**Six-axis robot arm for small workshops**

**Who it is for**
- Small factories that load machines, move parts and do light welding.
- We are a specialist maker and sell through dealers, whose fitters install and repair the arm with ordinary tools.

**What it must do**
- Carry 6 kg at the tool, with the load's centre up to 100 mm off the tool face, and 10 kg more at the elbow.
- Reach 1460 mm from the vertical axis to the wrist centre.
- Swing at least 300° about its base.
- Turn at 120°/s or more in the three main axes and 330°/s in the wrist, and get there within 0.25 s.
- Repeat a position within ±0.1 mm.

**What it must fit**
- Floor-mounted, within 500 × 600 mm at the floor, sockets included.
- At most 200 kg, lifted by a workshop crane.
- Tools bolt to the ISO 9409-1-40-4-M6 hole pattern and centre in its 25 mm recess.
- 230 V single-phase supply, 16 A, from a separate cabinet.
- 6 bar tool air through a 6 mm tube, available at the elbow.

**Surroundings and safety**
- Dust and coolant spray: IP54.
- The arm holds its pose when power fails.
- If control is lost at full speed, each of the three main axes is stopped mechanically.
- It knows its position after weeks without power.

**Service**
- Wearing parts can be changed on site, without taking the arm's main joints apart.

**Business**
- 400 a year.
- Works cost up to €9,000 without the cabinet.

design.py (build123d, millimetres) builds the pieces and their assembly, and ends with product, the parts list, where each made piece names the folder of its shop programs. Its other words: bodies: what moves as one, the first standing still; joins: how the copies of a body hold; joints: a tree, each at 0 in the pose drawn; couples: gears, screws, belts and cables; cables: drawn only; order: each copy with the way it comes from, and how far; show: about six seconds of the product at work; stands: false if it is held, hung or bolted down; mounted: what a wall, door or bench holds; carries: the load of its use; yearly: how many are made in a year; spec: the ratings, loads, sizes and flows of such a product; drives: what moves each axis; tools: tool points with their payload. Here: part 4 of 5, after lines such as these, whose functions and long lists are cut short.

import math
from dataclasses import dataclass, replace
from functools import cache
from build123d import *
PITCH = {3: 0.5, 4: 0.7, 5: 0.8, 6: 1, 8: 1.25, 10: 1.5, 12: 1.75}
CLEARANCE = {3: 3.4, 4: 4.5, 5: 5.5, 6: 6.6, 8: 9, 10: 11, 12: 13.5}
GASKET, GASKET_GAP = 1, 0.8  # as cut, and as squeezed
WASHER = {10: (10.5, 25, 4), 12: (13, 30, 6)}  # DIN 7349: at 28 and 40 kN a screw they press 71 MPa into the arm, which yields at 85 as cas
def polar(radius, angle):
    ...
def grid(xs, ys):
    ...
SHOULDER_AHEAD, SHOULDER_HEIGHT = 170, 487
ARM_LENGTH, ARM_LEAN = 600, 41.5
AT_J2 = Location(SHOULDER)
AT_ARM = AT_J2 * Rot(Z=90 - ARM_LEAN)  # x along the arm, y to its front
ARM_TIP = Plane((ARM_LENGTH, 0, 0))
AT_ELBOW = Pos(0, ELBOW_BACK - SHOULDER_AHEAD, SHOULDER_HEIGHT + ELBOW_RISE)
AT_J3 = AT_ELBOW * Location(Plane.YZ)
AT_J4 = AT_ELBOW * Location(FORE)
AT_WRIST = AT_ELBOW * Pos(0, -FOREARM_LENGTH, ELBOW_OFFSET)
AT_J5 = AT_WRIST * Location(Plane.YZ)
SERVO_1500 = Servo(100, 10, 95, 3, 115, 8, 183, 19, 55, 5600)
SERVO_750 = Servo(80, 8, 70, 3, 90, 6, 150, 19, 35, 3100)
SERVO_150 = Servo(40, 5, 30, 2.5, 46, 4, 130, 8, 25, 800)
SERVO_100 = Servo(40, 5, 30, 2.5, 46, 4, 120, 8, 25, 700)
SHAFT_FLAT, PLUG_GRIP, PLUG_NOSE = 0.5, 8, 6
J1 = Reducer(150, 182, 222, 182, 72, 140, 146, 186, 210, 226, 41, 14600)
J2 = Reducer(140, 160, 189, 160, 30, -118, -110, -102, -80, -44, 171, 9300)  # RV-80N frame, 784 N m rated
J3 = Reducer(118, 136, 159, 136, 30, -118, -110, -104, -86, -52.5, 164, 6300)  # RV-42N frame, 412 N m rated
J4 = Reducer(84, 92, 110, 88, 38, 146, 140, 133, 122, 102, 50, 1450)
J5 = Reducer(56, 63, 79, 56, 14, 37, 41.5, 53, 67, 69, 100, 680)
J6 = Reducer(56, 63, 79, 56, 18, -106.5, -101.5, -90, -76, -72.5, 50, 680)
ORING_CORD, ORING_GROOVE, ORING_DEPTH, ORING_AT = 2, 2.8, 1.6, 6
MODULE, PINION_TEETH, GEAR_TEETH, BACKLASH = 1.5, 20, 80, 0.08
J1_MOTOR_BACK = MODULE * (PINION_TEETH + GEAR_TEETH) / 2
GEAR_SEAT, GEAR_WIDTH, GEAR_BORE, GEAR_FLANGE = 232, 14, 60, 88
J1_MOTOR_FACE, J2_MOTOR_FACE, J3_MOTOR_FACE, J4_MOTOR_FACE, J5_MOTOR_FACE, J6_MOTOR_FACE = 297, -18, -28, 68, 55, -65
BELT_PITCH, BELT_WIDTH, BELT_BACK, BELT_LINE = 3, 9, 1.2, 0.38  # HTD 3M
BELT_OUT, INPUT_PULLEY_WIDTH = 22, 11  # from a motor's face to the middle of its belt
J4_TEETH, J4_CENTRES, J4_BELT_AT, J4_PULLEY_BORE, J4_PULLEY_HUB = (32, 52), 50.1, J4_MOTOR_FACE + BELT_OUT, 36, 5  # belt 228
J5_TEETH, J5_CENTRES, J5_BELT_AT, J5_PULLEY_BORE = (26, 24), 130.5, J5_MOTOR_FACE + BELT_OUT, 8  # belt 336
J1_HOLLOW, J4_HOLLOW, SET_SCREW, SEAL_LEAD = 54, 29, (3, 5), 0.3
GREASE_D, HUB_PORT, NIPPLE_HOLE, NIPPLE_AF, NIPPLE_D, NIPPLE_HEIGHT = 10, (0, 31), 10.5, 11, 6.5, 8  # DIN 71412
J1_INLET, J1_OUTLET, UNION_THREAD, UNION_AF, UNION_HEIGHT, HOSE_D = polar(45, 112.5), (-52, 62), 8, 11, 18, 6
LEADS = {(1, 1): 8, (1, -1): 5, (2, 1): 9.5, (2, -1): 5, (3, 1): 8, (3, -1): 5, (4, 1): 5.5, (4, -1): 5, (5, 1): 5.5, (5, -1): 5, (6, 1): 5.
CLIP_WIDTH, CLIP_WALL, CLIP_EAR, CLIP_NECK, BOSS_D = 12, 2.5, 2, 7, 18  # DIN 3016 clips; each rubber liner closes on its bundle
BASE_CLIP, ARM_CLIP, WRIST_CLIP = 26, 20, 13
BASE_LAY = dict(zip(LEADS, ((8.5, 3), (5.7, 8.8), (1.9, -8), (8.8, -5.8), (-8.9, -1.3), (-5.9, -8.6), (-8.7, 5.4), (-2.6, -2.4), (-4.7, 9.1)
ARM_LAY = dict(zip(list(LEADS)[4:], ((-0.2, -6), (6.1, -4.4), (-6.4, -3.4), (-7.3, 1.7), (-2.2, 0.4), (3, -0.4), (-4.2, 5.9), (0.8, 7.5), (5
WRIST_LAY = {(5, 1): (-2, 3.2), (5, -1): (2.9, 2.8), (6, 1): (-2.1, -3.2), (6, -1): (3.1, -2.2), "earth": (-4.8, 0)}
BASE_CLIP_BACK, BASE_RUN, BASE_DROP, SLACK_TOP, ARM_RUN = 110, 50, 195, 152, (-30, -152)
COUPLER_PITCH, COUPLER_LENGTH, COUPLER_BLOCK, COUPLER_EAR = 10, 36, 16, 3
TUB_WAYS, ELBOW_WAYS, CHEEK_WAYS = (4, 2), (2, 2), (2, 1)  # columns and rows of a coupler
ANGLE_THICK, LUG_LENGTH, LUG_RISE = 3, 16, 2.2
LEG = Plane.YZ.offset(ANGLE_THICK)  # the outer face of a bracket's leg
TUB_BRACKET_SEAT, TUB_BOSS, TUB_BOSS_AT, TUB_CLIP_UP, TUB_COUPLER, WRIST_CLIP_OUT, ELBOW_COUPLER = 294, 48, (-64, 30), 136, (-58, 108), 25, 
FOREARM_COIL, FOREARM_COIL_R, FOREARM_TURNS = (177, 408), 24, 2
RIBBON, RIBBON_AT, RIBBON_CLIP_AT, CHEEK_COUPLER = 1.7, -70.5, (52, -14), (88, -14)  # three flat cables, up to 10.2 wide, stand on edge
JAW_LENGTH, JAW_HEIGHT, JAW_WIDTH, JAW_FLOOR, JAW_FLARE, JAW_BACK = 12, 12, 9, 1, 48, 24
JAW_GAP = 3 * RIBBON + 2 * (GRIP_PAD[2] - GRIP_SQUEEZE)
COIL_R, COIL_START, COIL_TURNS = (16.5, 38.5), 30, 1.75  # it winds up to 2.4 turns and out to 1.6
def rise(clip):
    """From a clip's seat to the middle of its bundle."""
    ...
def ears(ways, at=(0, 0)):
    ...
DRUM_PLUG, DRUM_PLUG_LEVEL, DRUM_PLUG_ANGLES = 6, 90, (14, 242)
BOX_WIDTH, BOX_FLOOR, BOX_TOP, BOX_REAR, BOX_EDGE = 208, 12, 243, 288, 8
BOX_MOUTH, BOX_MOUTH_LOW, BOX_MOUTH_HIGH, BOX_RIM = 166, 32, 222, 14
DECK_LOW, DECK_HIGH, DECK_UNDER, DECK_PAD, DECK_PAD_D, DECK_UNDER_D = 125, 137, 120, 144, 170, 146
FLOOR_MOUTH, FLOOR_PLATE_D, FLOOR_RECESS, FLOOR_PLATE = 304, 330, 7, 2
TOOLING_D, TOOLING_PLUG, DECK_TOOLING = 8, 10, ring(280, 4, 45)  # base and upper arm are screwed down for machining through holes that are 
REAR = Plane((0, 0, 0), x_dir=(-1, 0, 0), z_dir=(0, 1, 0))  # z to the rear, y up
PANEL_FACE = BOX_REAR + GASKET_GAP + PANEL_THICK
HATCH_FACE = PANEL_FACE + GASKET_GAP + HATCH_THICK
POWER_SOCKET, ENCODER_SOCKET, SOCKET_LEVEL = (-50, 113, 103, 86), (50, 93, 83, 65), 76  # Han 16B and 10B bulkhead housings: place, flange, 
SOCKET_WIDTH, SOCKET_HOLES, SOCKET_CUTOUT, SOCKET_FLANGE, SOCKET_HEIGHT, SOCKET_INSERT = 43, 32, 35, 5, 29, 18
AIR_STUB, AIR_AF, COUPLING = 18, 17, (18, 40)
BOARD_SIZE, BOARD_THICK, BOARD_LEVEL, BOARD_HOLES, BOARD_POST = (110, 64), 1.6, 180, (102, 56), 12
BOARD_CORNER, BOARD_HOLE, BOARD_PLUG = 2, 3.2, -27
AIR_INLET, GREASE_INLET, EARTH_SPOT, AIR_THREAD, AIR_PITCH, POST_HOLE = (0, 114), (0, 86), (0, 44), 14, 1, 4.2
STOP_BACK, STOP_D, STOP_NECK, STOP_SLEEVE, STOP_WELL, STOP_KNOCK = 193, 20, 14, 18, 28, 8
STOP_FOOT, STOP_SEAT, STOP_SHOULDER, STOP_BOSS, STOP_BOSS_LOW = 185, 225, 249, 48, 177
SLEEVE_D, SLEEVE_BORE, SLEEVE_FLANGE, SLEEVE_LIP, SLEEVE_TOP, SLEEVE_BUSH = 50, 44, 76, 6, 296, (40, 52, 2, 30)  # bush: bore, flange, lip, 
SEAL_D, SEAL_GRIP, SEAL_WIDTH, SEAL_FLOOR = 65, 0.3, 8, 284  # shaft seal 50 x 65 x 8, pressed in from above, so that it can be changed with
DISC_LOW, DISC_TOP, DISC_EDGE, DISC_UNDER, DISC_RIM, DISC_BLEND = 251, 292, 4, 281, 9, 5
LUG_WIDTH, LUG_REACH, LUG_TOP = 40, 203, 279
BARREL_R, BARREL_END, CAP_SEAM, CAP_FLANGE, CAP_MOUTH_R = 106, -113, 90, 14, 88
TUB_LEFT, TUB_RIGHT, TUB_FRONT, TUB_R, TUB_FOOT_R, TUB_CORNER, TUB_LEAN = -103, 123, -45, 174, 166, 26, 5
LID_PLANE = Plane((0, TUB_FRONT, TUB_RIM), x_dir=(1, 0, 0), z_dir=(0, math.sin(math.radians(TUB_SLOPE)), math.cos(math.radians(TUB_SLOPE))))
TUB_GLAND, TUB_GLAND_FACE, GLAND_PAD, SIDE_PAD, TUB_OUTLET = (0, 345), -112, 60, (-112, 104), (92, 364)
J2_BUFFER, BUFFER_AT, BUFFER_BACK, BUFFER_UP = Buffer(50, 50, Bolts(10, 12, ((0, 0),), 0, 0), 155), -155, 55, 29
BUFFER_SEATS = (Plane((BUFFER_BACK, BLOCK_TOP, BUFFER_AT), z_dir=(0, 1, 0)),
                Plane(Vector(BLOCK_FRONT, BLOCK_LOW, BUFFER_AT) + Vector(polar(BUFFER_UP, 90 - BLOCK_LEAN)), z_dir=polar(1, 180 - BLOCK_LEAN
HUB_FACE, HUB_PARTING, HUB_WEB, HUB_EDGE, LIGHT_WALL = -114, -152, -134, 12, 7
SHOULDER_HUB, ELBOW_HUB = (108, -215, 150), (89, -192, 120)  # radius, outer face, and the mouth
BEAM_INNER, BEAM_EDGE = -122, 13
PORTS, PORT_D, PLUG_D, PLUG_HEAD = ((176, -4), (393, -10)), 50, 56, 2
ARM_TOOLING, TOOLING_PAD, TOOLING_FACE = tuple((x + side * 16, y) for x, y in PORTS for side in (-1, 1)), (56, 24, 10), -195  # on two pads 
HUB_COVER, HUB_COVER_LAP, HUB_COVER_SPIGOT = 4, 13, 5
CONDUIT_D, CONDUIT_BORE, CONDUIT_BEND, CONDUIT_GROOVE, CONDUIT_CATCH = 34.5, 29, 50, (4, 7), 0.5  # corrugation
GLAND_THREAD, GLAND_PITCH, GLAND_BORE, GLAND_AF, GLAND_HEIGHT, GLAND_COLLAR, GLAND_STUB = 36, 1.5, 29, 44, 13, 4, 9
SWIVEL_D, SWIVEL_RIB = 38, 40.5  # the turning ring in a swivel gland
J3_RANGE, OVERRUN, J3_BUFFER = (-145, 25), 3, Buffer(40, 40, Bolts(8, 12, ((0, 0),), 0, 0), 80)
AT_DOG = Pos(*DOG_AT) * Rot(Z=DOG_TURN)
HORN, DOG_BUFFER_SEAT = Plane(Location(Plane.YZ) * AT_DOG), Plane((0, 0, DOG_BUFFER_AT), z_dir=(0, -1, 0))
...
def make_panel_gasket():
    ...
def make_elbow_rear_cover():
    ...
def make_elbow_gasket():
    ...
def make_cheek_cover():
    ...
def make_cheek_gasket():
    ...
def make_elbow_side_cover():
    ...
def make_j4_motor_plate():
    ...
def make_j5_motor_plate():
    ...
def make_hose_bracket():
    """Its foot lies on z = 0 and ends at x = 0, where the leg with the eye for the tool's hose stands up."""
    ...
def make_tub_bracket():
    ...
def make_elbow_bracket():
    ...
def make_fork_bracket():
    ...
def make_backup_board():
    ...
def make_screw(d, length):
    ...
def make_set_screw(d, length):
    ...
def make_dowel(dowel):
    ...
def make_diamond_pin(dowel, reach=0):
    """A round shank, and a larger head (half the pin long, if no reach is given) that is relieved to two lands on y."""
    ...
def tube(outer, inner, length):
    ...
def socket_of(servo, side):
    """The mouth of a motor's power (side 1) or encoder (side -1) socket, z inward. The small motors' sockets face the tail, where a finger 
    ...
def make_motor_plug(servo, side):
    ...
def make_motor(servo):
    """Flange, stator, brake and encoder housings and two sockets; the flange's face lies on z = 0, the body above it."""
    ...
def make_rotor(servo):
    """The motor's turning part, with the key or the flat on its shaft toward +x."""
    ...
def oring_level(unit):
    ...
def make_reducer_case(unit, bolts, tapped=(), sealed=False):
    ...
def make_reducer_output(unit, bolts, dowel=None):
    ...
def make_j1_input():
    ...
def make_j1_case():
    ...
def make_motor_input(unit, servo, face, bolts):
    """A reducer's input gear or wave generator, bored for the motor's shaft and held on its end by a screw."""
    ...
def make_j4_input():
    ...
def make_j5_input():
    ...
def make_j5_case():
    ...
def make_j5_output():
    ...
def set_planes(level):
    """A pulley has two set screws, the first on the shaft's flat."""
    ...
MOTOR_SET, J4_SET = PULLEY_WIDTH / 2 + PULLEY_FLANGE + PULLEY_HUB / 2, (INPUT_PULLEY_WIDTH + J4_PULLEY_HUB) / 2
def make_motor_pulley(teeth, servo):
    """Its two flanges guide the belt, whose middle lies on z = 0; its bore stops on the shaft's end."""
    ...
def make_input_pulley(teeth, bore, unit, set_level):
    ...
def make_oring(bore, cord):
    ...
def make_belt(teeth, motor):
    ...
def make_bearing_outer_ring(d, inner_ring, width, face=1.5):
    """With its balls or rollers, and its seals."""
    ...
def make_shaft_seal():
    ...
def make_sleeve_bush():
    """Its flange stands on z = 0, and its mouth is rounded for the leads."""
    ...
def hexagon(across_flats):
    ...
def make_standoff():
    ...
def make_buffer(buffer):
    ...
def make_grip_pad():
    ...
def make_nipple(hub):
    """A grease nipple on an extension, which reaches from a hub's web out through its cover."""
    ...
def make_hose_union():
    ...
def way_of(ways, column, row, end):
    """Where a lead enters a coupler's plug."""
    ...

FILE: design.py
@cache
def make_coupler(ways):
    half, (_, (ear, _)) = ways[0] * COUPLER_PITCH / 2, ears(ways)
    with BuildPart() as part:
        block((-COUPLER_BLOCK / 2, COUPLER_BLOCK / 2), (-half, half), (0, ways[1] * COUPLER_PITCH + 2))
        prism(rounded(8, 2 * ear + 7, 2), 0, COUPLER_EAR)
        for column, row in grid(range(ways[0]), range(ways[1])):
            end, *middle = way_of(ways, column, row, 1)
            prism(rounded(COUPLER_PITCH - 1, COUPLER_PITCH - 1, 1.5, tuple(middle)), -end, end, Plane.YZ)
        discs(CLEARANCE[3], 0, COUPLER_EAR, grid((0,), (-ear, ear)), mode=CUT)
    return part.part


@cache
def make_clip(d):
    """A rubber-lined cable clip: its ear lies on z = 0 round the screw, and the cable runs along x on the side -y."""
    middle, half = (-rise(d) - CLIP_NECK, rise(d)), CLIP_WIDTH / 2
    with BuildPart() as part:
        block((-half, half), (middle[0], half), (0, CLIP_EAR))
        discs(2 * rise(d) - 0.4, -half, half, (middle,), Plane.YZ)
        discs(d, -half, half, (middle,), Plane.YZ, CUT)
        discs(5.3, 0, CLIP_EAR, mode=CUT)
    return part.part


def make_port_plug():
    r, wall = PORT_D / 2, LIGHT_WALL - PLUG_HEAD
    return turned([(0, 0), (PLUG_D / 2 - 0.5, 0), (PLUG_D / 2, -0.5), (PLUG_D / 2, -PLUG_HEAD), (r, -PLUG_HEAD), (r, -LIGHT_WALL - 0.9), (r + 0.6, -LIGHT_WALL - 1.4), (r - 1, -LIGHT_WALL - wall),
                   (r - 3, -LIGHT_WALL - wall), (r - 3, -PLUG_HEAD), (0, -PLUG_HEAD)])


def conduit_catch():
    """It drops into the conduit's first groove."""
    r, low = CONDUIT_D / 2, GLAND_COLLAR + CONDUIT_GROOVE[0] + 0.1
    spin([(r + 0.1, low), (r - CONDUIT_CATCH, low), (r + 0.1, GLAND_COLLAR + CONDUIT_GROOVE[1] - 0.1)])


def swivel_section(gap):
    """The turning ring of a swivel gland, with the rib that keeps it in; with a gap, the room for it."""
    r, rib, foot = SWIVEL_D / 2 + gap, SWIVEL_RIB / 2 + gap, GLAND_COLLAR - 1.5 - gap
    return [(0, foot), (rib, foot), (rib, GLAND_COLLAR + 1 + gap), (r, GLAND_COLLAR + 1 + gap), (r, GLAND_HEIGHT), (0, GLAND_HEIGHT)]


@cache
def make_gland(swivel=False):
    """A push-in fitting for the conduit, or the body of one that swivels."""
    with BuildPart() as part:
        prism(hexagon(GLAND_AF), 0, GLAND_COLLAR + 2)
        discs(GLAND_AF - 1, 0, GLAND_HEIGHT)
        discs(GLAND_THREAD, -GLAND_STUB, 0)
        discs(GLAND_BORE, -GLAND_STUB, GLAND_COLLAR, mode=CUT)
        if swivel:
            spin(swivel_section(0.05), mode=CUT)
        else:
            discs(CONDUIT_D + 0.1, GLAND_COLLAR, GLAND_HEIGHT, mode=CUT)
            conduit_catch()
    return part.part


def make_swivel_ring():
    with BuildPart() as part:
        spin(swivel_section(0))
        discs(GLAND_BORE, 0, GLAND_COLLAR, mode=CUT)
        discs(CONDUIT_D + 0.1, GLAND_COLLAR, GLAND_HEIGHT, mode=CUT)
        conduit_catch()
    return part.part


def conduit_reach(hub):
    return hub[1] - HUB_COVER - GLAND_HEIGHT - CONDUIT_BEND


def make_conduit(hub, span, face):
    """From the swivel on a hub's axis round to a gland "span" further along x, whose seat lies at the level "face"."""
    start, far = hub[1] - HUB_COVER - GLAND_COLLAR, conduit_reach(hub)
    with BuildPart() as part:
        with BuildLine():
            FilletPolyline((0, 0, start), (0, 0, far), (span, 0, far), (span, 0, face - GLAND_COLLAR), radius=CONDUIT_BEND)
        with BuildSketch(Plane.XY.offset(start)):
            Circle(CONDUIT_D / 2)
            Circle(CONDUIT_BORE / 2, mode=CUT)
        sweep()
        for along, end in ((0, start), (span, face - GLAND_COLLAR)):
            r, (a, b) = CONDUIT_D / 2, (end - level for level in CONDUIT_GROOVE)
            spin([(r - 1, a), (r + 1, a), (r + 1, b), (r - 1, b)], Plane((along, 0, 0)), CUT)
    return part.part


def make_socket(socket):
    """A Han B bulkhead housing with its locking lever to the outside; the flange lies on z = 0. The power insert has pins, so that the live side is shrouded."""
    (at, length, pitch, cutout), top = socket, SOCKET_HEIGHT
    body, side = length - 20, math.copysign(1, at)
    with BuildPart() as part:
        prism(outline([(side * x, z, 2) for x, z in ((-6, 12), (8, 12), (34, 25), (34, 33), (26, 33), (-6, 24))]), -body / 2 - 1.5, body / 2 + 1.5, Plane.XZ)
        block((-side * SOCKET_WIDTH, side * 27), (-body / 2, body / 2), (0, 2 * top), mode=CUT)
        prism(rounded(SOCKET_WIDTH, length, 4), 0, SOCKET_FLANGE)
        prism(rounded(SOCKET_WIDTH, body, 4), SOCKET_FLANGE, top)
        prism(rounded(SOCKET_CUTOUT - 2, cutout - 2, 2), -SOCKET_INSERT, 0)
        if socket is POWER_SOCKET:
            prism(rounded(SOCKET_CUTOUT, cutout, 3), 12, top, mode=CUT)
            discs(2.5, 12, 24, grid((-10.5, -3.5, 3.5, 10.5), [7 * k - 31.5 for k in range(10)]))
        else:
            prism(rounded(SOCKET_CUTOUT, cutout, 3), 20, top, mode=CUT)
            discs(1.7, 8, 20, grid([5 * k - 12.5 for k in range(6)], range(-21, 22, 7)), mode=CUT)
        discs(CLEARANCE[4], 0, SOCKET_FLANGE, grid((-SOCKET_HOLES / 2, SOCKET_HOLES / 2), (-pitch / 2, pitch / 2)), mode=CUT)
    return part.part


def make_bulkhead(d, length, bore):
    """A bulkhead union for a 6 mm hose; outside it ends in a collet, a coupling, a grease nipple or, with no bore, a cap."""
    with BuildPart() as part:
        prism(hexagon(AIR_AF), 0, 5)
        discs(d, 5, length)
        discs(AIR_THREAD, -AIR_STUB, 0)
        discs(HOSE_D - 2, -AIR_STUB, 2, mode=CUT)
        discs(HOSE_D, -AIR_STUB, -4, mode=CUT)
        if bore:
            discs(bore, 2, length, mode=CUT)
    return part.part


def make_earth_lug():
    with BuildPart() as part:
        discs(10, 0, 1)
        block((-2.5, 2.5), (-LUG_LENGTH, 0), (0, 1))
        discs(2 * LUG_RISE, 10, LUG_LENGTH, ((0, LUG_RISE),), Plane.XZ)
        discs(5.3, 0, 1, mode=CUT)
    return part.part


# The harness

def led(corners, across):
    """The corners (body, point, bend radius) of a lead that lies "across" off the middle of a bundle."""
    points = [Vector(p) for _, p, _ in corners]
    ways = [(b - a).normalized() for a, b in zip(points, points[1:])]
    shift, out = Vector(across), []
    for (body, _, radius), point, before, after in zip(corners, points, ways[:1] + ways, ways + ways[-1:]):
        if before.cross(after).length < 1e-6:
            out.append((body, point + shift, radius))
            continue
        inward, angle = shift.dot((after - before * after.dot(before)).normalized()), before.get_angle(after)
        out.append((body, point + shift - before * inward * math.tan(math.radians(angle / 2)), radius - inward))
        shift = shift.rotate(Axis((0, 0, 0), before.cross(after)), angle)
    return out


def cable(d, finish, corners):
    """A cable along its corners, which are rounded; it runs smoothly through a point whose radius is None. None in a point keeps that coordinate of the point before."""
    points = []
    for _, point, _ in corners:
        points.append(Vector(*[tuple(points[-1])[k] if v is None else v for k, v in enumerate(point)]))
    ways, through = [(b - a).normalized() for a, b in zip(points, points[1:])], []
    for (body, _, radius), point, before, after in zip(corners, points, ways[:1] + ways, ways + ways[-1:]):
        if radius is None:
            radius, before = 0, (before + after).normalized()
        leg = radius * math.tan(math.radians(before.get_angle(after) / 2))
        for place, way in ((point - before * leg, before), (point + after * leg, after))[:1 + (leg > 0.5)]:
            if not through or (place - Vector(through[-1][1])).length > 1:
                through.append([body, [round(v, 1) for v in place], [round(v, 3) for v in way]])
    return {"d": d, "finish": finish, "through": through}


def spot(place, x=0, y=0, z=0):
    return (place * Pos(x, y, z)).position


def way(place, x=0, y=0, z=1):
    return list(spot(place, x, y, z) - place.position)


AT_REAR = Location(REAR)
AT_MOTOR = {1: Pos(0, J1_MOTOR_BACK, J1_MOTOR_FACE) * Rot(Z=-90), 2: AT_J2 * Pos(Z=J2_MOTOR_FACE) * Rot(Z=180), 3: AT_J3 * Pos(Z=J3_MOTOR_FACE),
            4: AT_J4 * Pos(0, -J4_CENTRES, J4_MOTOR_FACE) * Rot(Y=180), 5: AT_J5 * Pos(J5_CENTRES, 0, J5_MOTOR_FACE) * Rot(Z=-90) * Rot(Y=180), 6: AT_WRIST * Pos(Z=J6_MOTOR_FACE)}

SERVOS = {1: SERVO_750, 2: SERVO_1500, 3: SERVO_750, 4: SERVO_150, 5: SERVO_100, 6: SERVO_100}
AT_TUB_BRACKET = Pos(0, rise(BASE_CLIP) + ANGLE_THICK, TUB_BRACKET_SEAT) * Rot(Z=-90)
AT_ELBOW_BRACKET, AT_FORK_BRACKET = (AT_J4 * Pos(rise(WRIST_CLIP) + ANGLE_THICK, 0, bolts.face) * Rot(Y=180) for bolts in (ELBOW_BRACKET_BOLTS, FORK_BRACKET_BOLTS))
AT_TUB_LEG, AT_ELBOW_LEG, AT_FORK_LEG = (place * Location(LEG) for place in (AT_TUB_BRACKET, AT_ELBOW_BRACKET, AT_FORK_BRACKET))
AT_TUB_COUPLER, AT_ELBOW_COUPLER = AT_TUB_LEG * Pos(*TUB_COUPLER) * Rot(Z=90), AT_ELBOW_LEG * Pos(*ELBOW_COUPLER) * Rot(Z=90)
AT_CHEEK_COUPLER = AT_J5 * Pos(*CHEEK_COUPLER, LEFT_FLOOR) * Rot(X=180)
# Each link's earth screws, and the heading of the lug under each: first the wire that arrives, then the one that leaves
EARTHS = {"Panel": (AT_REAR, PANEL_EARTH_BOLTS, (90,)), "Base": (Location(), BASE_EARTH_BOLTS, (90, 90)), "Tub": (AT_TUB_LEG, TUB_EARTH_BOLTS, (90, 90)), "Arm": (AT_ARM, ARM_EARTH_BOLTS, (0, 180)),
          "Elbow": (AT_J4, ELBOW_EARTH_BOLTS, (180, 180)), "Fork": (AT_J5, FORK_EARTH_BOLTS, (0, 180)), "Wrist": (AT_WRIST, WRIST_EARTH_BOLTS, (180,))}
AT_LUG = {(name, k): place * Pos(*bolts.spots[k], bolts.face) * Rot(Z=heading + 90 * bolts.way) * Rot(X=90 - 90 * bolts.way)
          for name, (place, bolts, headings) in EARTHS.items() for k, heading in enumerate(headings)}
TUB_GLAND_OFF = (TUB_GLAND[0] + SHOULDER_AHEAD, TUB_GLAND[1] - SHOULDER_HEIGHT)
INSERTS, TUB_CLIP_TOP = PANEL_FACE - SOCKET_INSERT, TUB_BRACKET_SEAT + TUB_CLIP_UP + CLIP_WIDTH / 2
TO_TUB = [("base", (0, BASE_DROP, BASE_RUN + 50), 0), ("base", (0, BASE_DROP, BASE_RUN), 42), ("base", (0, 0, BASE_RUN), 45), ("base", (0, 0, DECK_UNDER), 0), ("turntable", (0, 0, TUB_CLIP_TOP - CLIP_WIDTH), 0)]
TO_ELBOW = [("turntable", (TUB_GLAND_FACE, *TUB_GLAND), 0), ("turntable", (conduit_reach(SHOULDER_HUB), *TUB_GLAND), CONDUIT_BEND), ("turntable", spot(AT_J2, z=conduit_reach(SHOULDER_HUB)), CONDUIT_BEND),
            ("upper arm", spot(AT_ARM, z=-170), 40), *[("upper arm", spot(AT_ARM, along, *ARM_RUN), 120) for along in (130, 450)], ("upper arm", spot(AT_ARM, ARM_LENGTH, 0, -162), 35),
            ("elbow", spot(AT_J3, z=conduit_reach(ELBOW_HUB)), CONDUIT_BEND), ("elbow", spot(AT_J3, *CASE_GLAND, conduit_reach(ELBOW_HUB)), CONDUIT_BEND),
            ("elbow", spot(AT_J3, *CASE_GLAND, -35), 27), ("elbow", spot(AT_J4, -35, 0, -CASE_GLAND[0] - 27), 0)]
COLOURS = {1: "orange rubber", -1: "green rubber", "air": "blue plastic", "earth": "#b5c918 rubber"}


def bend(key):
    return 3 * LEADS[key] + 1


def run(body, key, *points):
    return [(body, point, bend(key)) for point in points]


def strand(key, corners, d=None):
    return cable(d or LEADS[key], COLOURS[key if key in COLOURS else key[1]], corners)


def plug_end(key, out=0):
    return spot(AT_MOTOR[key[0]] * socket_of(SERVOS[key[0]], key[1]), z=-PLUG_GRIP - out)


def barrel(name, k, out=0):
    """Where a wire enters a ring terminal, or a point "out" before it."""
    return spot(AT_LUG[name, k], 0, -LUG_LENGTH - out, LUG_RISE)


def tub_way(key, end):
    return spot(AT_TUB_COUPLER, *way_of(TUB_WAYS, key[0] - 3, key[1] > 0, end))


def elbow_way(key, end):
    return spot(AT_ELBOW_COUPLER, *way_of(ELBOW_WAYS, 6 - key[0], key[1] > 0, end))


def cheek_way(key, end):
    return spot(AT_CHEEK_COUPLER, *way_of(CHEEK_WAYS, key[1] < 0, 0, end))


def up_the_sleeve(key):
    return led(TO_TUB, (BASE_LAY[key][0], -BASE_LAY[key][1], 0))


def along_the_arm(key):
    return led(TO_ELBOW, (0, *ARM_LAY[key]))


def slack(key, x, level, down):
    """From the back of the panel over a loop that lets the panel be drawn off, and down toward the point "down"."""
    riser, top = (INSERTS - 30, SLACK_TOP) if level > SOCKET_LEVEL else (INSERTS - 43, SLACK_TOP - 14)
    return run("base", key, (x, INSERTS, level), (None, riser, None), (None, None, top), (down.X, down.Y, None))


def base_lead(key):
    """From its socket on the panel up to the turntable: to the J1 or J2 motor, or to the coupler."""
    (axis, side), bundle, top = key, up_the_sleeve(key), TUB_CLIP_TOP + bend(key)
    x = 11 * ((axis - 1) % 3 - 1) - (POWER_SOCKET if side > 0 else ENCODER_SOCKET)[0]
    end = plug_end(key) if axis < 3 else tub_way(key, 1)
    if axis == 1:
        low = plug_end(key, bend(key) + 4)
        onward = (None, None, top), (68 - 6 * side, -8, None), (None, None, low.Z), low
    elif axis == 2:
        onward = (None, None, top), (None, -52, None), (None, -84, end.Z), (None, end.Y, None)
    else:
        onward = (None, None, top + 6 * (6 - axis)), (end.X, end.Y, None)
    return strand(key, [*slack(key, x, SOCKET_LEVEL + (12 if axis < 4 else -12), bundle[0][1]), *bundle, *run("turntable", key, *onward, end)])


def arm_lead(key):
    """From the turntable's coupler to the elbow: to the J3 or J4 motor, or to the coupler there."""
    bundle, start = along_the_arm(key), tub_way(key, -1)
    corners = run("turntable", key, start, (start.X, bundle[0][1].Y, bundle[0][1].Z))
    inside = lambda x: (x, *tuple(bundle[-3][1])[1:])
    if key[0] == 3:
        end = plug_end(key)
        onward = inside(-26), (None, end.Y, end.Z)
    else:
        end, rear = plug_end(key) if key[0] == 4 else elbow_way(key, 1), spot(AT_J4, z=CASE_REAR + CASE_RIM + (2 if key[0] == 4 else 8)).Y
        onward = inside(-44), (None, rear, None), (end.X, None, end.Z)
    return strand(key, [*corners, *bundle[:-2], *run("elbow", key, *onward, end)])


def down_the_forearm(key):
    """From the elbow's clip to the fork's. In the tube the leads lie in a loose helix, which takes up J4 by swelling and shrinking."""
    (start, end), (x, y), steps = FOREARM_COIL, WRIST_LAY[key], 8 * FOREARM_TURNS + 4
    helix = []
    for t in (k / steps for k in range(steps + 1)):
        radius = math.hypot(x, y) + (FOREARM_COIL_R - math.hypot(x, y)) * math.sin(math.pi * t) ** 2
        angle = math.degrees(math.atan2(y, x)) + 360 * FOREARM_TURNS * t * t * (3 - 2 * t)
        helix.append(("elbow" if t < 0.5 else "forearm", spot(AT_J4, *polar(radius, angle), start + (end - start) * t), None))
    return [*run("elbow", key, spot(AT_J4, x, y, J4_MOTOR_FACE - WRIST_CLIP_OUT - 14)), *helix, *run("forearm", key, spot(AT_J4, x, y, TUBE_END + 10))]


def into_the_cheek(y, z):
    return spot(AT_WRIST, -16, y, z), spot(AT_WRIST, RIBBON_AT + 1, y, z)


def wrist_lead(key):
    """From the elbow's coupler to the J5 motor, or past its tail to the coupler in the cheek."""
    start, side = elbow_way(key, -1), key[1]
    if key[0] == 5:
        onward = *into_the_cheek(POCKET_END + 3, 28 + 6 * side), plug_end(key, bend(key) + 0.5), plug_end(key)
    else:
        end = cheek_way(key, 1)
        onward = *into_the_cheek(POCKET_END - 5, -24 - 3.5 * side), (end.X, end.Y + 30, None), end + Vector(0, 8, 0), end
    return strand(key, [*run("elbow", key, start, start - Vector(0, 7, 0)), *down_the_forearm(key), *run("forearm", key, *onward)])


def ribbon(key, layer):
    """One of three flat cables that cross J5 as a clock spring: gripped in the cheek's clip and in the spool's slot, they only bend."""
    (inner, outer), off, turn, steps = COIL_R, layer * RIBBON, 3 * RIBBON + 0.5, round(12 * COIL_TURNS)
    flat = lambda y, z, x=RIBBON_AT: spot(AT_J5, y, z, x)
    on = lambda body, *points: [(body, point, turn) for point in points]
    if key == "earth":
        start, end = [barrel("Fork", 1), barrel("Fork", 1, 13), flat(RIBBON_CLIP_AT[0] + 13, RIBBON_CLIP_AT[1] - off)], [barrel("Wrist", 0, 13), barrel("Wrist", 0)]
    else:
        start, end = [cheek_way(key, -1), cheek_way(key, -1) - Vector(0, 3, 0), flat(RIBBON_CLIP_AT[0] + 9, RIBBON_CLIP_AT[1] - off)], [plug_end(key, 11 - 2 * key[1]), plug_end(key)]
    coil = [("forearm" if k > steps / 2 else "wrist", flat(*polar(inner + (outer - inner) * (k / steps) ** 0.4 + off, COIL_START + 360 * COIL_TURNS * k / steps)), None) for k in range(steps, 1, -1)]
    lip, flare = SPOOL_D / 2 - SPOOL_LIP, (SPOOL_D + JAW_GAP) / 2 - off
    jaw = ("forearm", flat(RIBBON_CLIP_AT[0] - JAW_LENGTH / 2 - slope(flare, JAW_FLARE / 2), RIBBON_CLIP_AT[1] - off), flare)
    hub = lambda x, y, level=RIBBON_AT: spot(AT_J5 * Rot(Z=COIL_START), x, y, level)
    slot = [("wrist", hub(lip + x, y), None) for x, y in (polar(inner - lip + off, angle) for angle in (0, -40, -80, -120))]
    inside = spot(AT_WRIST, SPOOL_COLLAR[1] + 6).X
    return strand(key, [*on("forearm", *start), jaw, *coil, *slot,
                        *on("wrist", hub(-off, 1 - off), hub(-off, 1 - off, inside), (inside, end[0].Y, end[0].Z - 20), (None, None, end[0].Z), *end[key == "earth":])], RIBBON)


def earth_leads():
    """From the power insert's two earth terminals to panel and base, and on from link to link; each wire has a lug and a screw of its own at each end."""
    key, x, sleeve, arm = "earth", -POWER_SOCKET[0], up_the_sleeve("earth"), along_the_arm("earth")
    out, low, high = bend(key) + 0.5, SOCKET_LEVEL - 34, SOCKET_LEVEL + 36
    lug = lambda name, k, far=out: (barrel(name, k), barrel(name, k, far))
    on_axis = lambda corner, level: (level, corner[1].Y, corner[1].Z)
    return [strand(key, corners) for corners in (
        run("base", key, *lug("Panel", 0), (None, INSERTS - 18, None), (x, None, low), (None, INSERTS, None)),
        [*slack(key, x + 13, high, barrel("Base", 0, 70)), *run("base", key, *lug("Base", 0, 70)[::-1])],
        [*run("base", key, *lug("Base", 1, 24), (sleeve[2][1].X, None, sleeve[2][1].Z)), *sleeve[2:], *run("turntable", key, (None, None, barrel("Tub", 0, out).Z), *lug("Tub", 0)[::-1])],
        [*run("turntable", key, barrel("Tub", 1), (None, None, arm[0][1].Z), (TUB_LEFT + 10, arm[0][1].Y, None)), *arm[:3], *run("upper arm", key, on_axis(arm[2], -205), *lug("Arm", 0, 14)[::-1])],
        [*run("upper arm", key, *lug("Arm", 1, 14), on_axis(arm[7], -180)), *arm[7:-2], *run("elbow", key, on_axis(arm[-3], -50), *lug("Elbow", 0)[::-1])],
        [*run("elbow", key, *lug("Elbow", 1), spot(AT_J4, -50, 0, 16)), ("elbow", spot(AT_J4, *WRIST_LAY[key], 16), out), *down_the_forearm(key)[1:],
         *run("forearm", key, *into_the_cheek(POCKET_END - 5, -14), spot(AT_WRIST, RIBBON_AT, J5_CENTRES + 12, -14), (RIBBON_AT, *tuple(barrel("Fork", 0, 24))[1:]), *lug("Fork", 0, 8)[::-1])])]


def air_line():
    """One tube from the panel to the elbow, with slack for the rear cover."""
    key, sleeve, arm, (x, y) = "air", up_the_sleeve("air"), along_the_arm("air"), AIR_OUTLET
    box = [spot(AT_J4, *point) for point in ((-30, 46, -73), (-30, 46, -24), (x, 40, -24), (x, y, -24), (x, y, REAR_FACE + AIR_STUB))]
    return strand(key, [*slack(key, *AIR_INLET, sleeve[0][1]), *sleeve,
                        *run("turntable", key, (None, None, TUB_CLIP_TOP + 20), (-48, -20, None), (-48, -16, arm[0][1].Z), (TUB_LEFT + 18, arm[0][1].Y, None)), *arm,
                        *run("elbow", key, (None, box[0].Y, None), *box)])


def grease_hoses():
    """From the panel's nipple to the J1 carrier, and from the gear chamber's roof to the outlet in the tub's side."""
    key, low = "air", DECK_UNDER - UNION_HEIGHT
    inlet = run("base", key, (GREASE_INLET[0], INSERTS, GREASE_INLET[1]), (None, INSERTS - 20, None), (-22, 226, 165), (-26, 196, 130), (-40, None, low - 20), (-48, BASE_CLIP_BACK - 10, None), (*J1_INLET, None), (None, None, low))
    outlet = run("turntable", key, (*J1_OUTLET, DISC_TOP + UNION_HEIGHT), (None, None, TUB_OUTLET[1]), (TUB_GLAND_FACE + 2 * AIR_STUB, TUB_OUTLET[0], None), (TUB_GLAND_FACE + AIR_STUB, None, None))
    return [cable(HOSE_D, "black plastic", corners) for corners in (inlet, outlet)]


def backup_lead():
    """From the board to the encoder socket, long enough to lay the hatch aside with the cells still in circuit."""
    low, aside = SOCKET_LEVEL + 26, 8 - BOX_MOUTH / 2
    return cable(3, "red rubber", [("base", point, 10) for point in (spot(AT_REAR, 0, BOARD_LEVEL + BOARD_PLUG, BOARD_BOLTS.head), (None, INSERTS - 14, None), (aside - 8, None, None),
                                                                     (None, None, low), (-ENCODER_SOCKET[0], None, None), (None, INSERTS, None))])


def harness():
    motors = list(LEADS)[:-2]
    return [*map(base_lead, motors), *map(arm_lead, motors[4:]), *map(wrist_lead, motors[8:]), ribbon((6, 1), 1), ribbon((6, -1), 0), ribbon("earth", -1),
            *earth_leads(), air_line(), *grease_hoses(), backup_lead()]


# Placing

AT_J3_BUFFERS = AT_J3 * AT_DOG * Location(DOG_BUFFER_SEAT), AT_ELBOW * Location(LEDGE)


def screws(bolts, place=Location()):
    return [place * Pos(x, y, bolts.head) * Rot(X=90 - 90 * bolts.way) * make_screw(bolts.d, bolts.length) for x, y in bolts.spots]


def set_screws(place, level, shaft):
    return [place * Location(plane) * Pos(Z=shaft / 2 - flat + SET_SCREW[1]) * make_set_screw(*SET_SCREW) for plane, flat in zip(set_planes(level), (SHAFT_FLAT, 0))]


def motor_plug(axis, side):
    return AT_MOTOR[axis] * socket_of(SERVOS[axis], side) * make_motor_plug(SERVOS[axis], side)


def leg_clip(place, bolts, d):
    return place * Pos(*bolts.spots[0]) * Rot(Z=-90) * make_clip(d)


def washers(bolts, place):
    bore, outside, thick = WASHER[bolts.d]
    return [place * Pos(x, y, bolts.head) * tube(outside, bore, thick) for x, y in bolts.spots]


def oring(seal, place=Location()):
    return place * Pos(*seal.spot, (seal.face + seal.floor) / 2) * make_oring(seal.bore, seal.cord)


def case_oring(unit, place=Location()):
    return place * Pos(Z=oring_level(unit)) * make_oring(unit.tail_d - 2 * ORING_DEPTH, ORING_CORD)


def pin(dowel, place=Location()):
    return place * Pos(*dowel.spot, dowel.face - dowel.length / 2) * make_dowel(dowel)


def diamond_pin(dowel, place=Location(), way=1, reach=0):
    """Its head points toward "way", and its lands lie across the radius of the joint."""
    return place * Location(Plane((*dowel.spot, dowel.face - way * dowel.length / 2), x_dir=(*dowel.spot, 0), z_dir=(0, 0, way))) * make_diamond_pin(dowel, reach)


def tapped(*sets):
    return [{"male": False, "d": b.d, "pitch": PITCH[b.d], "from": [x, y, b.face], "to": [x, y, b.face - b.way * b.depth]} for b in sets for x, y in b.spots]


if __name__ == "__main__":
    flip = Rot(X=180)
    at_tip = AT_ARM * Location(ARM_TIP)
    at_j1_rotor = Pos(0, J1_MOTOR_BACK, 0) * Rot(Z=180 / PINION_TEETH)
    at_j4_motor_pulley, at_j5_motor_pulley = (AT_MOTOR[axis] * Pos(Z=-BELT_OUT) for axis in (4, 5))
    at_j4_pulley, at_j5_pulley = AT_J4 * Pos(Z=J4_BELT_AT), AT_J5 * Pos(Z=J5_BELT_AT)
    at_swivels = [place * Pos(Z=hub[1] - HUB_COVER) * flip for place, hub in ((AT_ARM, SHOULDER_HUB), (at_tip, ELBOW_HUB))]
    gland, grease_plug, cheek_gasket, lug = make_gland(), make_set_screw(GREASE_D, GREASE_D), make_cheek_gasket(), make_earth_lug()
    post, plug, standoff, swivel_ring = tube(POST_HOLE, BOARD_BOLTS.d, BOARD_POST), make_port_plug(), make_standoff(), make_swivel_ring()
    bush, union, grip_pad, tooling_plug = make_sleeve_bush(), make_hose_union(), make_grip_pad(), make_set_screw(TOOLING_D, TOOLING_PLUG)
    j2_buffer, j3_buffer = make_buffer(J2_BUFFER), make_buffer(J3_BUFFER)
    inner_ring, outer_ring = tube(INPUT_RACE, INPUT_BORE, INPUT_WIDTH), make_bearing_outer_ring(INPUT_D, INPUT_RACE, INPUT_WIDTH)
    assembly = Compound(children=[
        Location() * make_base(),  # Base-1
        *[Pos(x, y, DECK_HIGH) * tooling_plug for x, y in DECK_TOOLING],  # Deck plug
        *[Location(plane) * Pos(Z=-0.5) * make_set_screw(DRUM_PLUG, DRUM_PLUG) for plane in DRUM_PLUGS],  # Drum plug
        Pos(Z=FLOOR_RECESS - FLOOR_PLATE) * make_floor_plate(),  # Floor plate-1
        *screws(FLOOR_BOLTS),  # Floor plate screw
        AT_REAR * Pos(Z=BOX_REAR) * make_panel_gasket(),  # Panel gasket-1
        AT_REAR * Pos(Z=BOX_REAR + GASKET_GAP) * make_connector_panel(),  # Connector panel-1
        *screws(PANEL_BOLTS, AT_REAR),  # Panel screw
        AT_REAR * Pos(POWER_SOCKET[0], SOCKET_LEVEL, PANEL_FACE) * make_socket(POWER_SOCKET),  # Power socket-1
        AT_REAR * Pos(ENCODER_SOCKET[0], SOCKET_LEVEL, PANEL_FACE) * make_socket(ENCODER_SOCKET),  # Encoder socket-1
        *screws(SOCKET_BOLTS, AT_REAR),  # Socket screw
        AT_REAR * Pos(Z=PANEL_FACE) * make_hatch_gasket(),  # Hatch gasket-1
        AT_REAR * Pos(Z=PANEL_FACE + GASKET_GAP) * make_cell_hatch(),  # Cell hatch-1
        *screws(HATCH_BOLTS, AT_REAR),  # Hatch screw
        *[AT_REAR * Pos(x, y, HATCH_FACE) * flip * post for x, y in BOARD_SPOTS],  # Board post
        AT_REAR * Pos(0, BOARD_LEVEL, BOARD_BOLTS.face) * Rot(Y=180) * make_backup_board(),  # Backup board-1
        *screws(BOARD_BOLTS, AT_REAR),  # Board screw
        *[place * lug for place in AT_LUG.values()],  # Earth lug
        *screws(PANEL_EARTH_BOLTS, AT_REAR),  # Panel earth screw
        *screws(BASE_EARTH_BOLTS),  # Base earth screw
        Pos(*BASE_CLIP_BOLTS.spots[0], BASE_CLIP_BOLTS.face) * Rot(Z=-90) * flip * make_clip(BASE_CLIP),  # Base clip-1
        *screws(BASE_CLIP_BOLTS),  # Base clip screw
        AT_REAR * Pos(*AIR_INLET, PANEL_FACE) * make_bulkhead(12, 16, HOSE_D),  # Air inlet-1
        AT_REAR * Pos(*GREASE_INLET, PANEL_FACE) * make_bulkhead(NIPPLE_D, 5 + NIPPLE_HEIGHT, 2),  # J1 grease nipple-1
        *[place * union for place in (Pos(*J1_INLET, DECK_UNDER) * flip, Pos(*J1_OUTLET, DISC_TOP))],  # Grease union
        Pos(Y=STOP_BACK) * make_j1_stop_pin(),  # J1 stop pin-1
        Pos(0, STOP_BACK, STOP_SHOULDER) * tube(STOP_SLEEVE, STOP_NECK - 0.4, LUG_TOP - STOP_SHOULDER),  # J1 stop buffer-1
        Location() * make_j1_sleeve(),  # J1 cable sleeve-1
        *[place * bush for place in (Pos(Z=DECK_UNDER - SLEEVE_LIP) * flip, Pos(Z=SLEEVE_TOP))],  # Sleeve bush
        oring(SLEEVE_SEAL),  # Sleeve O-ring-1
        *screws(SLEEVE_BOLTS),  # Sleeve screw
        oring(J1_OUT_SEAL),  # J1 carrier O-ring-1
        Location() * make_reducer_output(J1, J1_OUT_BOLTS, J1_DOWEL),  # J1 reducer carrier-1
        *screws(J1_OUT_BOLTS),  # J1 carrier screw
        diamond_pin(J1_DOWEL),  # J1 dowel-1

        Location() * make_turntable(),  # Turntable-1
        Location() * make_j1_case(),  # J1 reducer case-1
        case_oring(J1),  # J1 O-ring-1
        *screws(J1_CASE_BOLTS),  # J1 case screw
        Location() * make_j1_input(),  # J1 reducer input-1
        Pos(Z=GEAR_SEAT) * make_centre_gear(),  # Centre gear-1
        *screws(GEAR_BOLTS),  # Centre gear screw
        Pos(Z=SEAL_FLOOR) * make_shaft_seal(),  # J1 shaft seal-1
        Pos(TUB_GLAND_FACE, *TUB_OUTLET) * Rot(Y=-90) * make_bulkhead(AIR_THREAD, 14, 0),  # J1 grease outlet-1
        AT_TUB_BRACKET * make_tub_bracket(),  # Tub bracket-1
        *screws(TUB_BRACKET_BOLTS),  # Tub bracket screw
        leg_clip(AT_TUB_LEG, TUB_CLIP_BOLTS, BASE_CLIP),  # Tub clip-1
        *screws(TUB_CLIP_BOLTS, AT_TUB_LEG),  # Tub clip screw
        AT_TUB_COUPLER * make_coupler(TUB_WAYS),  # Tub coupler-1
        *screws(TUB_COUPLER_BOLTS, AT_TUB_LEG),  # Tub coupler screw
        *screws(TUB_EARTH_BOLTS, AT_TUB_LEG),  # Tub earth screw
        Location(Plane.YZ) * make_j2_stop_block(),  # J2 stop block-1
        *screws(BLOCK_BOLTS, Location(Plane.YZ)),  # Stop block screw
        *[Location(Plane.YZ) * Location(plane) * j2_buffer for plane in BUFFER_SEATS],  # J2 stop buffer
        oring(J1_MOTOR_SEAL),  # J1 motor O-ring-1
        AT_MOTOR[1] * make_motor(SERVO_750),  # J1 motor-1
        motor_plug(1, 1),  # J1 power plug-1
        motor_plug(1, -1),  # J1 encoder plug-1
        at_j1_rotor * Pos(Z=J1_MOTOR_FACE) * make_rotor(SERVO_750),  # J1 rotor-1
        at_j1_rotor * make_pinion(),  # Pinion-1
        *screws(PINION_BOLTS),  # Pinion screw

        *screws(J1_MOTOR_BOLTS),  # J1 motor screw
        Location(LID_PLANE) * make_tub_lid(),  # Tub lid-1
        *screws(LID_BOLTS, Location(LID_PLANE)),  # Tub lid screw
        *screws(PAD_SCREW_BOLTS, Location(Plane.YZ)),  # Pad screw
        *screws(TUB_SCREW_BOLTS, Location(Plane.YZ)),  # Tub screw
        AT_J2 * make_reducer_case(J2, J2_CASE_BOLTS, sealed=True),  # J2 reducer case-1
        case_oring(J2, AT_J2),  # J2 O-ring-1
        *screws(J2_CASE_BOLTS, AT_J2),  # J2 case screw
        Location(J2_OUTLET) * Pos(Z=BARREL_R - 1) * grease_plug,  # J2 vent plug-1
        oring(J2_MOTOR_SEAL, AT_J2),  # J2 motor O-ring-1
        AT_MOTOR[2] * make_motor(SERVO_1500),  # J2 motor-1
        motor_plug(2, 1),  # J2 power plug-1
        motor_plug(2, -1),  # J2 encoder plug-1
        AT_J2 * Pos(Z=J2_MOTOR_FACE) * make_rotor(SERVO_1500),  # J2 rotor-1
        AT_J2 * make_motor_input(J2, SERVO_1500, J2_MOTOR_FACE, J2_INPUT_BOLTS),  # J2 reducer input-1
        *screws(J2_INPUT_BOLTS, AT_J2),  # J2 input screw
        *screws(J2_MOTOR_BOLTS, AT_J2),  # J2 motor screw
        AT_J2 * Pos(Z=CAP_SEAM) * make_shoulder_cap(),  # Shoulder cap-1
        *screws(CAP_BOLTS, AT_J2),  # Shoulder cap screw
        AT_J2 * Pos(*TUB_GLAND_OFF, TUB_GLAND_FACE) * flip * gland,  # Tub gland-1
        AT_J2 * Rot(Z=math.degrees(math.atan2(*TUB_GLAND_OFF[::-1]))) * make_conduit(SHOULDER_HUB, math.hypot(*TUB_GLAND_OFF), TUB_GLAND_FACE),  # Shoulder conduit-1

        AT_ARM * make_upper_arm(),  # Upper arm-1
        *[AT_ARM * Pos(x, y, TOOLING_FACE) * flip * tooling_plug for x, y in ARM_TOOLING],  # Arm plug
        AT_ARM * make_reducer_output(J2, J2_OUT_BOLTS, J2_DOWEL),  # J2 reducer carrier-1
        *washers(J2_OUT_BOLTS, AT_ARM),  # J2 carrier washer
        *screws(J2_OUT_BOLTS, AT_ARM),  # J2 carrier screw
        diamond_pin(J2_DOWEL, AT_ARM),  # J2 dowel-1
        at_tip * make_reducer_output(J3, J3_OUT_BOLTS, J3_DOWEL),  # J3 reducer carrier-1
        *washers(J3_OUT_BOLTS, at_tip),  # J3 carrier washer
        *screws(J3_OUT_BOLTS, at_tip),  # J3 carrier screw
        diamond_pin(J3_DOWEL, at_tip),  # J3 dowel-1
        AT_ARM * Pos(*HUB_PORT, HUB_WEB) * flip * make_nipple(SHOULDER_HUB),  # J2 grease nipple-1
        at_tip * Pos(*HUB_PORT, HUB_WEB) * flip * make_nipple(ELBOW_HUB),  # J3 grease nipple-1
        *[oring(HUB_SEAL, place) for place in (AT_ARM, at_tip)],  # Hub O-ring
        *screws(ARM_EARTH_BOLTS, AT_ARM),  # Arm earth screw
        *[AT_ARM * Pos(x, y, ARM_CLIP_BOLTS.face) * make_clip(ARM_CLIP) for x, y in ARM_CLIP_BOLTS.spots],  # Arm clip
        *screws(ARM_CLIP_BOLTS, AT_ARM),  # Arm clip screw
        AT_ARM * Pos(Z=SHOULDER_HUB[1]) * make_shoulder_hub_cover(),  # Shoulder hub cover-1
        *screws(SHOULDER_COVER_BOLTS, AT_ARM),  # Shoulder hub screw
        at_tip * Pos(Z=ELBOW_HUB[1]) * make_elbow_hub_cover(),  # Elbow hub cover-1
        *screws(ELBOW_COVER_BOLTS, at_tip),  # Elbow hub screw
        *[place * make_gland(True) for place in at_swivels],  # Swivel gland
        *[place * swivel_ring for place in at_swivels],  # Swivel ring
        *[AT_ARM * Pos(x, y, BEAM_INNER) * plug for x, y in PORTS],  # Port plug

        AT_ELBOW * make_elbow_housing(),  # Elbow housing-1
        AT_J3 * make_reducer_case(J3, J3_CASE_BOLTS, sealed=True),  # J3 reducer case-1
        case_oring(J3, AT_J3),  # J3 O-ring-1
        *screws(J3_CASE_BOLTS, AT_J3),  # J3 case screw
        AT_J3 * AT_DOG * make_j3_stop_dog(),  # J3 stop dog-1
        *screws(DOG_BOLTS, AT_J3 * AT_DOG),  # Stop dog screw
        *[place * j3_buffer for place in AT_J3_BUFFERS],  # J3 stop buffer
        AT_ELBOW * Location(J3_OUTLET) * Pos(Z=ELBOW_R - 2) * grease_plug,  # J3 vent plug-1
        oring(J3_MOTOR_SEAL, AT_J3),  # J3 motor O-ring-1
        AT_MOTOR[3] * make_motor(SERVO_750),  # J3 motor-1
        motor_plug(3, 1),  # J3 power plug-1
        motor_plug(3, -1),  # J3 encoder plug-1
        AT_MOTOR[3] * make_rotor(SERVO_750),  # J3 rotor-1
        AT_J3 * make_motor_input(J3, SERVO_750, J3_MOTOR_FACE, J3_INPUT_BOLTS),  # J3 reducer input-1
        *screws(J3_INPUT_BOLTS, AT_J3),  # J3 input screw
        *screws(J3_MOTOR_BOLTS, AT_J3),  # J3 motor screw
        AT_J3 * Pos(Z=ELBOW_SEAM) * make_elbow_cap(),  # Elbow cap-1
        *screws(ELBOW_CAP_BOLTS, AT_J3),  # Elbow cap screw
        AT_J3 * Pos(*CASE_GLAND, CASE_GLAND_FACE) * flip * gland,  # Elbow gland-1
        AT_J3 * Rot(Z=math.degrees(math.atan2(*CASE_GLAND[::-1]))) * make_conduit(ELBOW_HUB, math.hypot(*CASE_GLAND), CASE_GLAND_FACE),  # Elbow conduit-1
        AT_J4 * make_reducer_case(J4, J4_CASE_BOLTS, [STANDOFF_STUDS]),  # J4 reducer case-1
        *screws(J4_CASE_BOLTS, AT_J4),  # J4 case screw
        AT_J4 * Pos(Z=ROLL_BEARING_AT) * make_bearing_outer_ring(ROLL_BEARING_D, ROLL_BEARING_RACE, ROLL_BEARING_WIDTH, 4),  # J4 bearing outer ring-1
        AT_J4 * make_j4_bearing_retainer(),  # J4 bearing retainer-1
        *screws(RETAINER_BOLTS, AT_J4),  # Retainer screw
        AT_J4 * make_j4_input(),  # J4 wave generator-1
        at_j4_pulley * make_input_pulley(J4_TEETH[1], J4_PULLEY_BORE, J4, J4_SET),  # J4 input pulley-1
        *set_screws(at_j4_pulley, J4_SET, J4_PULLEY_BORE),  # J4 input set screw
        *[AT_J4 * Pos(x, y, J4.tail) * standoff for x, y in STANDOFF_STUDS.spots],  # Spacer
        AT_J4 * Pos(Z=J4_MOTOR_FACE) * make_j4_motor_plate(),  # J4 motor plate-1
        *screws(J4_PLATE_BOLTS, AT_J4),  # J4 plate screw
        AT_ELBOW_BRACKET * make_elbow_bracket(),  # Elbow bracket-1
        *screws(ELBOW_BRACKET_BOLTS, AT_J4),  # Elbow bracket screw
        *[leg_clip(place, WRIST_CLIP_BOLTS, WRIST_CLIP) for place in (AT_ELBOW_LEG, AT_FORK_LEG)],  # Forearm clip
        *[screws(WRIST_CLIP_BOLTS, place)[0] for place in (AT_ELBOW_LEG, AT_FORK_LEG)],  # Forearm clip screw
        AT_ELBOW_COUPLER * make_coupler(ELBOW_WAYS),  # Elbow coupler-1
        *screws(ELBOW_COUPLER_BOLTS, AT_ELBOW_LEG),  # Elbow coupler screw
        *screws(ELBOW_EARTH_BOLTS, AT_J4),  # Elbow earth screw
        AT_J3 * Pos(Z=WINDOW_BOLTS.head) * make_elbow_side_cover(),  # Elbow side cover-1
        *screws(WINDOW_BOLTS, AT_J3),  # Side cover screw
        AT_MOTOR[4] * make_motor(SERVO_150),  # J4 motor-1
        motor_plug(4, 1),  # J4 power plug-1
        motor_plug(4, -1),  # J4 encoder plug-1
        AT_MOTOR[4] * make_rotor(SERVO_150),  # J4 rotor-1
        *screws(J4_MOTOR_BOLTS, AT_J4),  # J4 motor screw
        at_j4_motor_pulley * make_motor_pulley(J4_TEETH[0], SERVO_150),  # J4 motor pulley-1
        *set_screws(at_j4_motor_pulley, MOTOR_SET, SERVO_150.shaft),  # J4 motor set screw
        AT_J4 * Pos(Z=J4_BELT_AT - BELT_WIDTH / 2) * make_belt(J4_TEETH, (0, -J4_CENTRES)),  # J4 belt-1
        AT_J4 * Pos(Z=CASE_REAR - GASKET) * make_elbow_gasket(),  # Elbow gasket-1
        AT_J4 * Pos(Z=REAR_FACE) * make_elbow_rear_cover(),  # Elbow rear cover-1
        *screws(REAR_BOLTS, AT_J4),  # Rear cover screw
        AT_J4 * Pos(BRACKET_X, -BRACKET_DROP, REAR_FACE) * flip * make_hose_bracket(),  # Hose bracket-1
        *screws(BRACKET_BOLTS, AT_J4),  # Bracket screw
        AT_J4 * Pos(*AIR_OUTLET, REAR_FACE) * flip * make_bulkhead(*COUPLING, HOSE_D),  # Air outlet-1

        AT_J4 * make_reducer_output(J4, J4_OUT_BOLTS, J4_DOWEL),  # J4 reducer output-1
        diamond_pin(J4_DOWEL, AT_J4, -1, ROLL_HUB_FLOOR - J4_DOWEL.face + J4_DOWEL.length / 2),  # J4 dowel-1
        *[AT_J4 * Pos(Z=level) * make_j4_shim() for level in (J4.output, ROLL_HUB_FACE)],  # J4 shim
        AT_J4 * make_j4_hub(),  # J4 hub-1
        AT_J4 * Pos(Z=ROLL_BEARING_AT) * tube(ROLL_BEARING_RACE, ROLL_BEARING_BORE, ROLL_BEARING_WIDTH),  # J4 bearing inner ring-1
        AT_J4 * make_roll_flange(),  # Roll flange-1
        *screws(J4_OUT_BOLTS, AT_J4),  # J4 output screw
        AT_J4 * make_j4_liner(),  # J4 cable liner-1
        *screws(LINER_BOLTS, AT_J4),  # Liner screw
        AT_J4 * make_forearm_tube(),  # Forearm tube-1
        *screws(TUBE_BOLTS, AT_J4),  # Tube screw
        *[pin(dowel, AT_J4) for dowel in (TUBE_DOWEL, FORK_DOWEL)],  # Tube dowel
        AT_WRIST * make_wrist_fork(),  # Wrist fork-1
        *screws(FORK_BOLTS, AT_J4),  # Fork screw
        AT_FORK_BRACKET * make_fork_bracket(),  # Fork bracket-1
        *screws(FORK_BRACKET_BOLTS, AT_J4),  # Fork bracket screw
        AT_J5 * make_j5_case(),  # J5 reducer case-1
        AT_J5 * make_j5_bearing_cap(),  # J5 bearing cap-1
        *[AT_J5 * Pos(Z=level) * inner_ring for level in INPUT_BEARINGS],  # J5 input bearing inner ring
        *[AT_J5 * Pos(Z=level) * outer_ring for level in INPUT_BEARINGS],  # J5 input bearing outer ring
        *screws(J5_CASE_BOLTS, AT_J5),  # J5 case screw
        AT_J5 * make_j5_input(),  # J5 wave generator-1
        at_j5_pulley * make_input_pulley(J5_TEETH[1], J5_PULLEY_BORE, J5, 0),  # J5 input pulley-1
        *set_screws(at_j5_pulley, 0, J5_PULLEY_BORE),  # J5 input set screw
        AT_J5 * Pos(Z=J5_MOTOR_FACE) * make_j5_motor_plate(),  # J5 motor plate-1
        *screws(J5_PLATE_BOLTS, AT_J5),  # J5 plate screw
        AT_MOTOR[5] * make_motor(SERVO_100),  # J5 motor-1
        motor_plug(5, 1),  # J5 power plug-1
        motor_plug(5, -1),  # J5 encoder plug-1
        AT_MOTOR[5] * make_rotor(SERVO_100),  # J5 rotor-1
        *screws(J5_MOTOR_BOLTS, AT_J5),  # J5 motor screw
        at_j5_motor_pulley * make_motor_pulley(J5_TEETH[0], SERVO_100),  # J5 motor pulley-1
        *set_screws(at_j5_motor_pulley, MOTOR_SET, SERVO_100.shaft),  # J5 motor set screw
        AT_J5 * Pos(Z=J5_BELT_AT - BELT_WIDTH / 2) * make_belt(J5_TEETH, (J5_CENTRES, 0)),  # J5 belt-1
        *[AT_J5 * Pos(Z=level) * cheek_gasket for level in (CHEEK_RIGHT, CHEEK_LEFT - GASKET)],  # Cheek gasket
        AT_J5 * Pos(Z=CHEEK_RIGHT + GASKET_GAP) * make_belt_cover(),  # Belt cover-1
        *screws(BELT_COVER_BOLTS, AT_J5),  # Belt cover screw
        AT_J5 * Pos(Z=CHEEK_COVER_BOLTS.head) * make_cheek_cover(),  # Cheek cover-1
        *screws(CHEEK_COVER_BOLTS, AT_J5),  # Cheek cover screw
        AT_J5 * make_trunnion(),  # Trunnion-1
        *screws(TRUNNION_BOLTS, AT_J5),  # Trunnion screw
        AT_J5 * make_fork_clip(),  # Fork clip-1
        *screws(RIBBON_CLIP_BOLTS, AT_J5),  # Fork clip screw
        AT_J5 * make_clip_wedge(),  # Clip wedge-1
        *screws(WEDGE_BOLTS, AT_J5),  # Wedge screw
        *[AT_J5 * AT_JAWS * Pos(0, side * JAW_GAP / 2, RIBBON_AT - LEFT_FLOOR) * Rot(X=90 * side) * grip_pad for side in (-1, 1)],  # Clip pad
        AT_CHEEK_COUPLER * make_coupler(CHEEK_WAYS),  # Cheek coupler-1
        *screws(CHEEK_COUPLER_BOLTS, AT_J5),  # Cheek coupler screw
        *screws(FORK_EARTH_BOLTS, AT_J5),  # Fork earth screw
        AT_J5 * Pos(Z=-WRIST_HALF) * tube(BEARING_RACE, BEARING_BORE, BEARING_WIDTH),  # J5 bearing inner ring-1

        AT_WRIST * make_wrist_body(),  # Wrist body-1
        AT_J5 * Pos(Z=-WRIST_HALF) * make_bearing_outer_ring(BEARING_D, BEARING_RACE, BEARING_WIDTH),  # J5 bearing outer ring-1
        AT_J5 * Rot(Z=COIL_START) * make_cable_spool(),  # Cable spool-1
        *screws(SPOOL_BOLTS, AT_WRIST * Location(SPOOL_SCREW)),  # Spool screw
        *screws(WRIST_EARTH_BOLTS, AT_WRIST),  # Wrist earth screw
        AT_J5 * make_j5_output(),  # J5 reducer output-1
        diamond_pin(J5_DOWEL, AT_J5),  # J5 dowel-1
        AT_J5 * Pos(Z=J5_OUT_BOLTS.head) * make_j5_pressure_ring(),  # J5 pressure ring-1
        *screws(J5_OUT_BOLTS, AT_J5),  # J5 output screw
        AT_WRIST * Pos(Z=TURRET_TOP) * make_wrist_lid(),  # Wrist lid-1
        *screws(WRIST_LID_BOLTS, AT_WRIST),  # Wrist lid screw
        AT_WRIST * make_j6_motor_flange(),  # J6 motor flange-1
        AT_MOTOR[6] * make_motor(SERVO_100),  # J6 motor-1
        motor_plug(6, 1),  # J6 power plug-1
        motor_plug(6, -1),  # J6 encoder plug-1
        AT_WRIST * Pos(Z=J6_MOTOR_FACE) * make_rotor(SERVO_100),  # J6 rotor-1
        *screws(J6_MOTOR_BOLTS, AT_WRIST),  # J6 motor screw
        AT_WRIST * make_reducer_case(J6, J6_CASE_BOLTS),  # J6 reducer case-1
        *screws(J6_CASE_BOLTS, AT_WRIST),  # J6 case screw
        AT_WRIST * make_motor_input(J6, SERVO_100, J6_MOTOR_FACE, J6_INPUT_BOLTS),  # J6 wave generator-1
        *screws(J6_INPUT_BOLTS, AT_WRIST),  # J6 input screw
        AT_WRIST * make_reducer_output(J6, J6_OUT_BOLTS, J6_DOWEL),  # J6 reducer output-1
        diamond_pin(J6_DOWEL, AT_WRIST),  # J6 dowel-1
        AT_WRIST * make_tool_flange(),  # Tool flange-1
        *screws(J6_OUT_BOLTS, AT_WRIST),  # J6 output screw
    ])

WHITE, IRON, LIGHT_ALLOY, BAR_ALLOY = "#eef0ec paint", "ductile iron", "aluminium A356", "aluminium 6061-T6"  # the A356 castings are used as cast
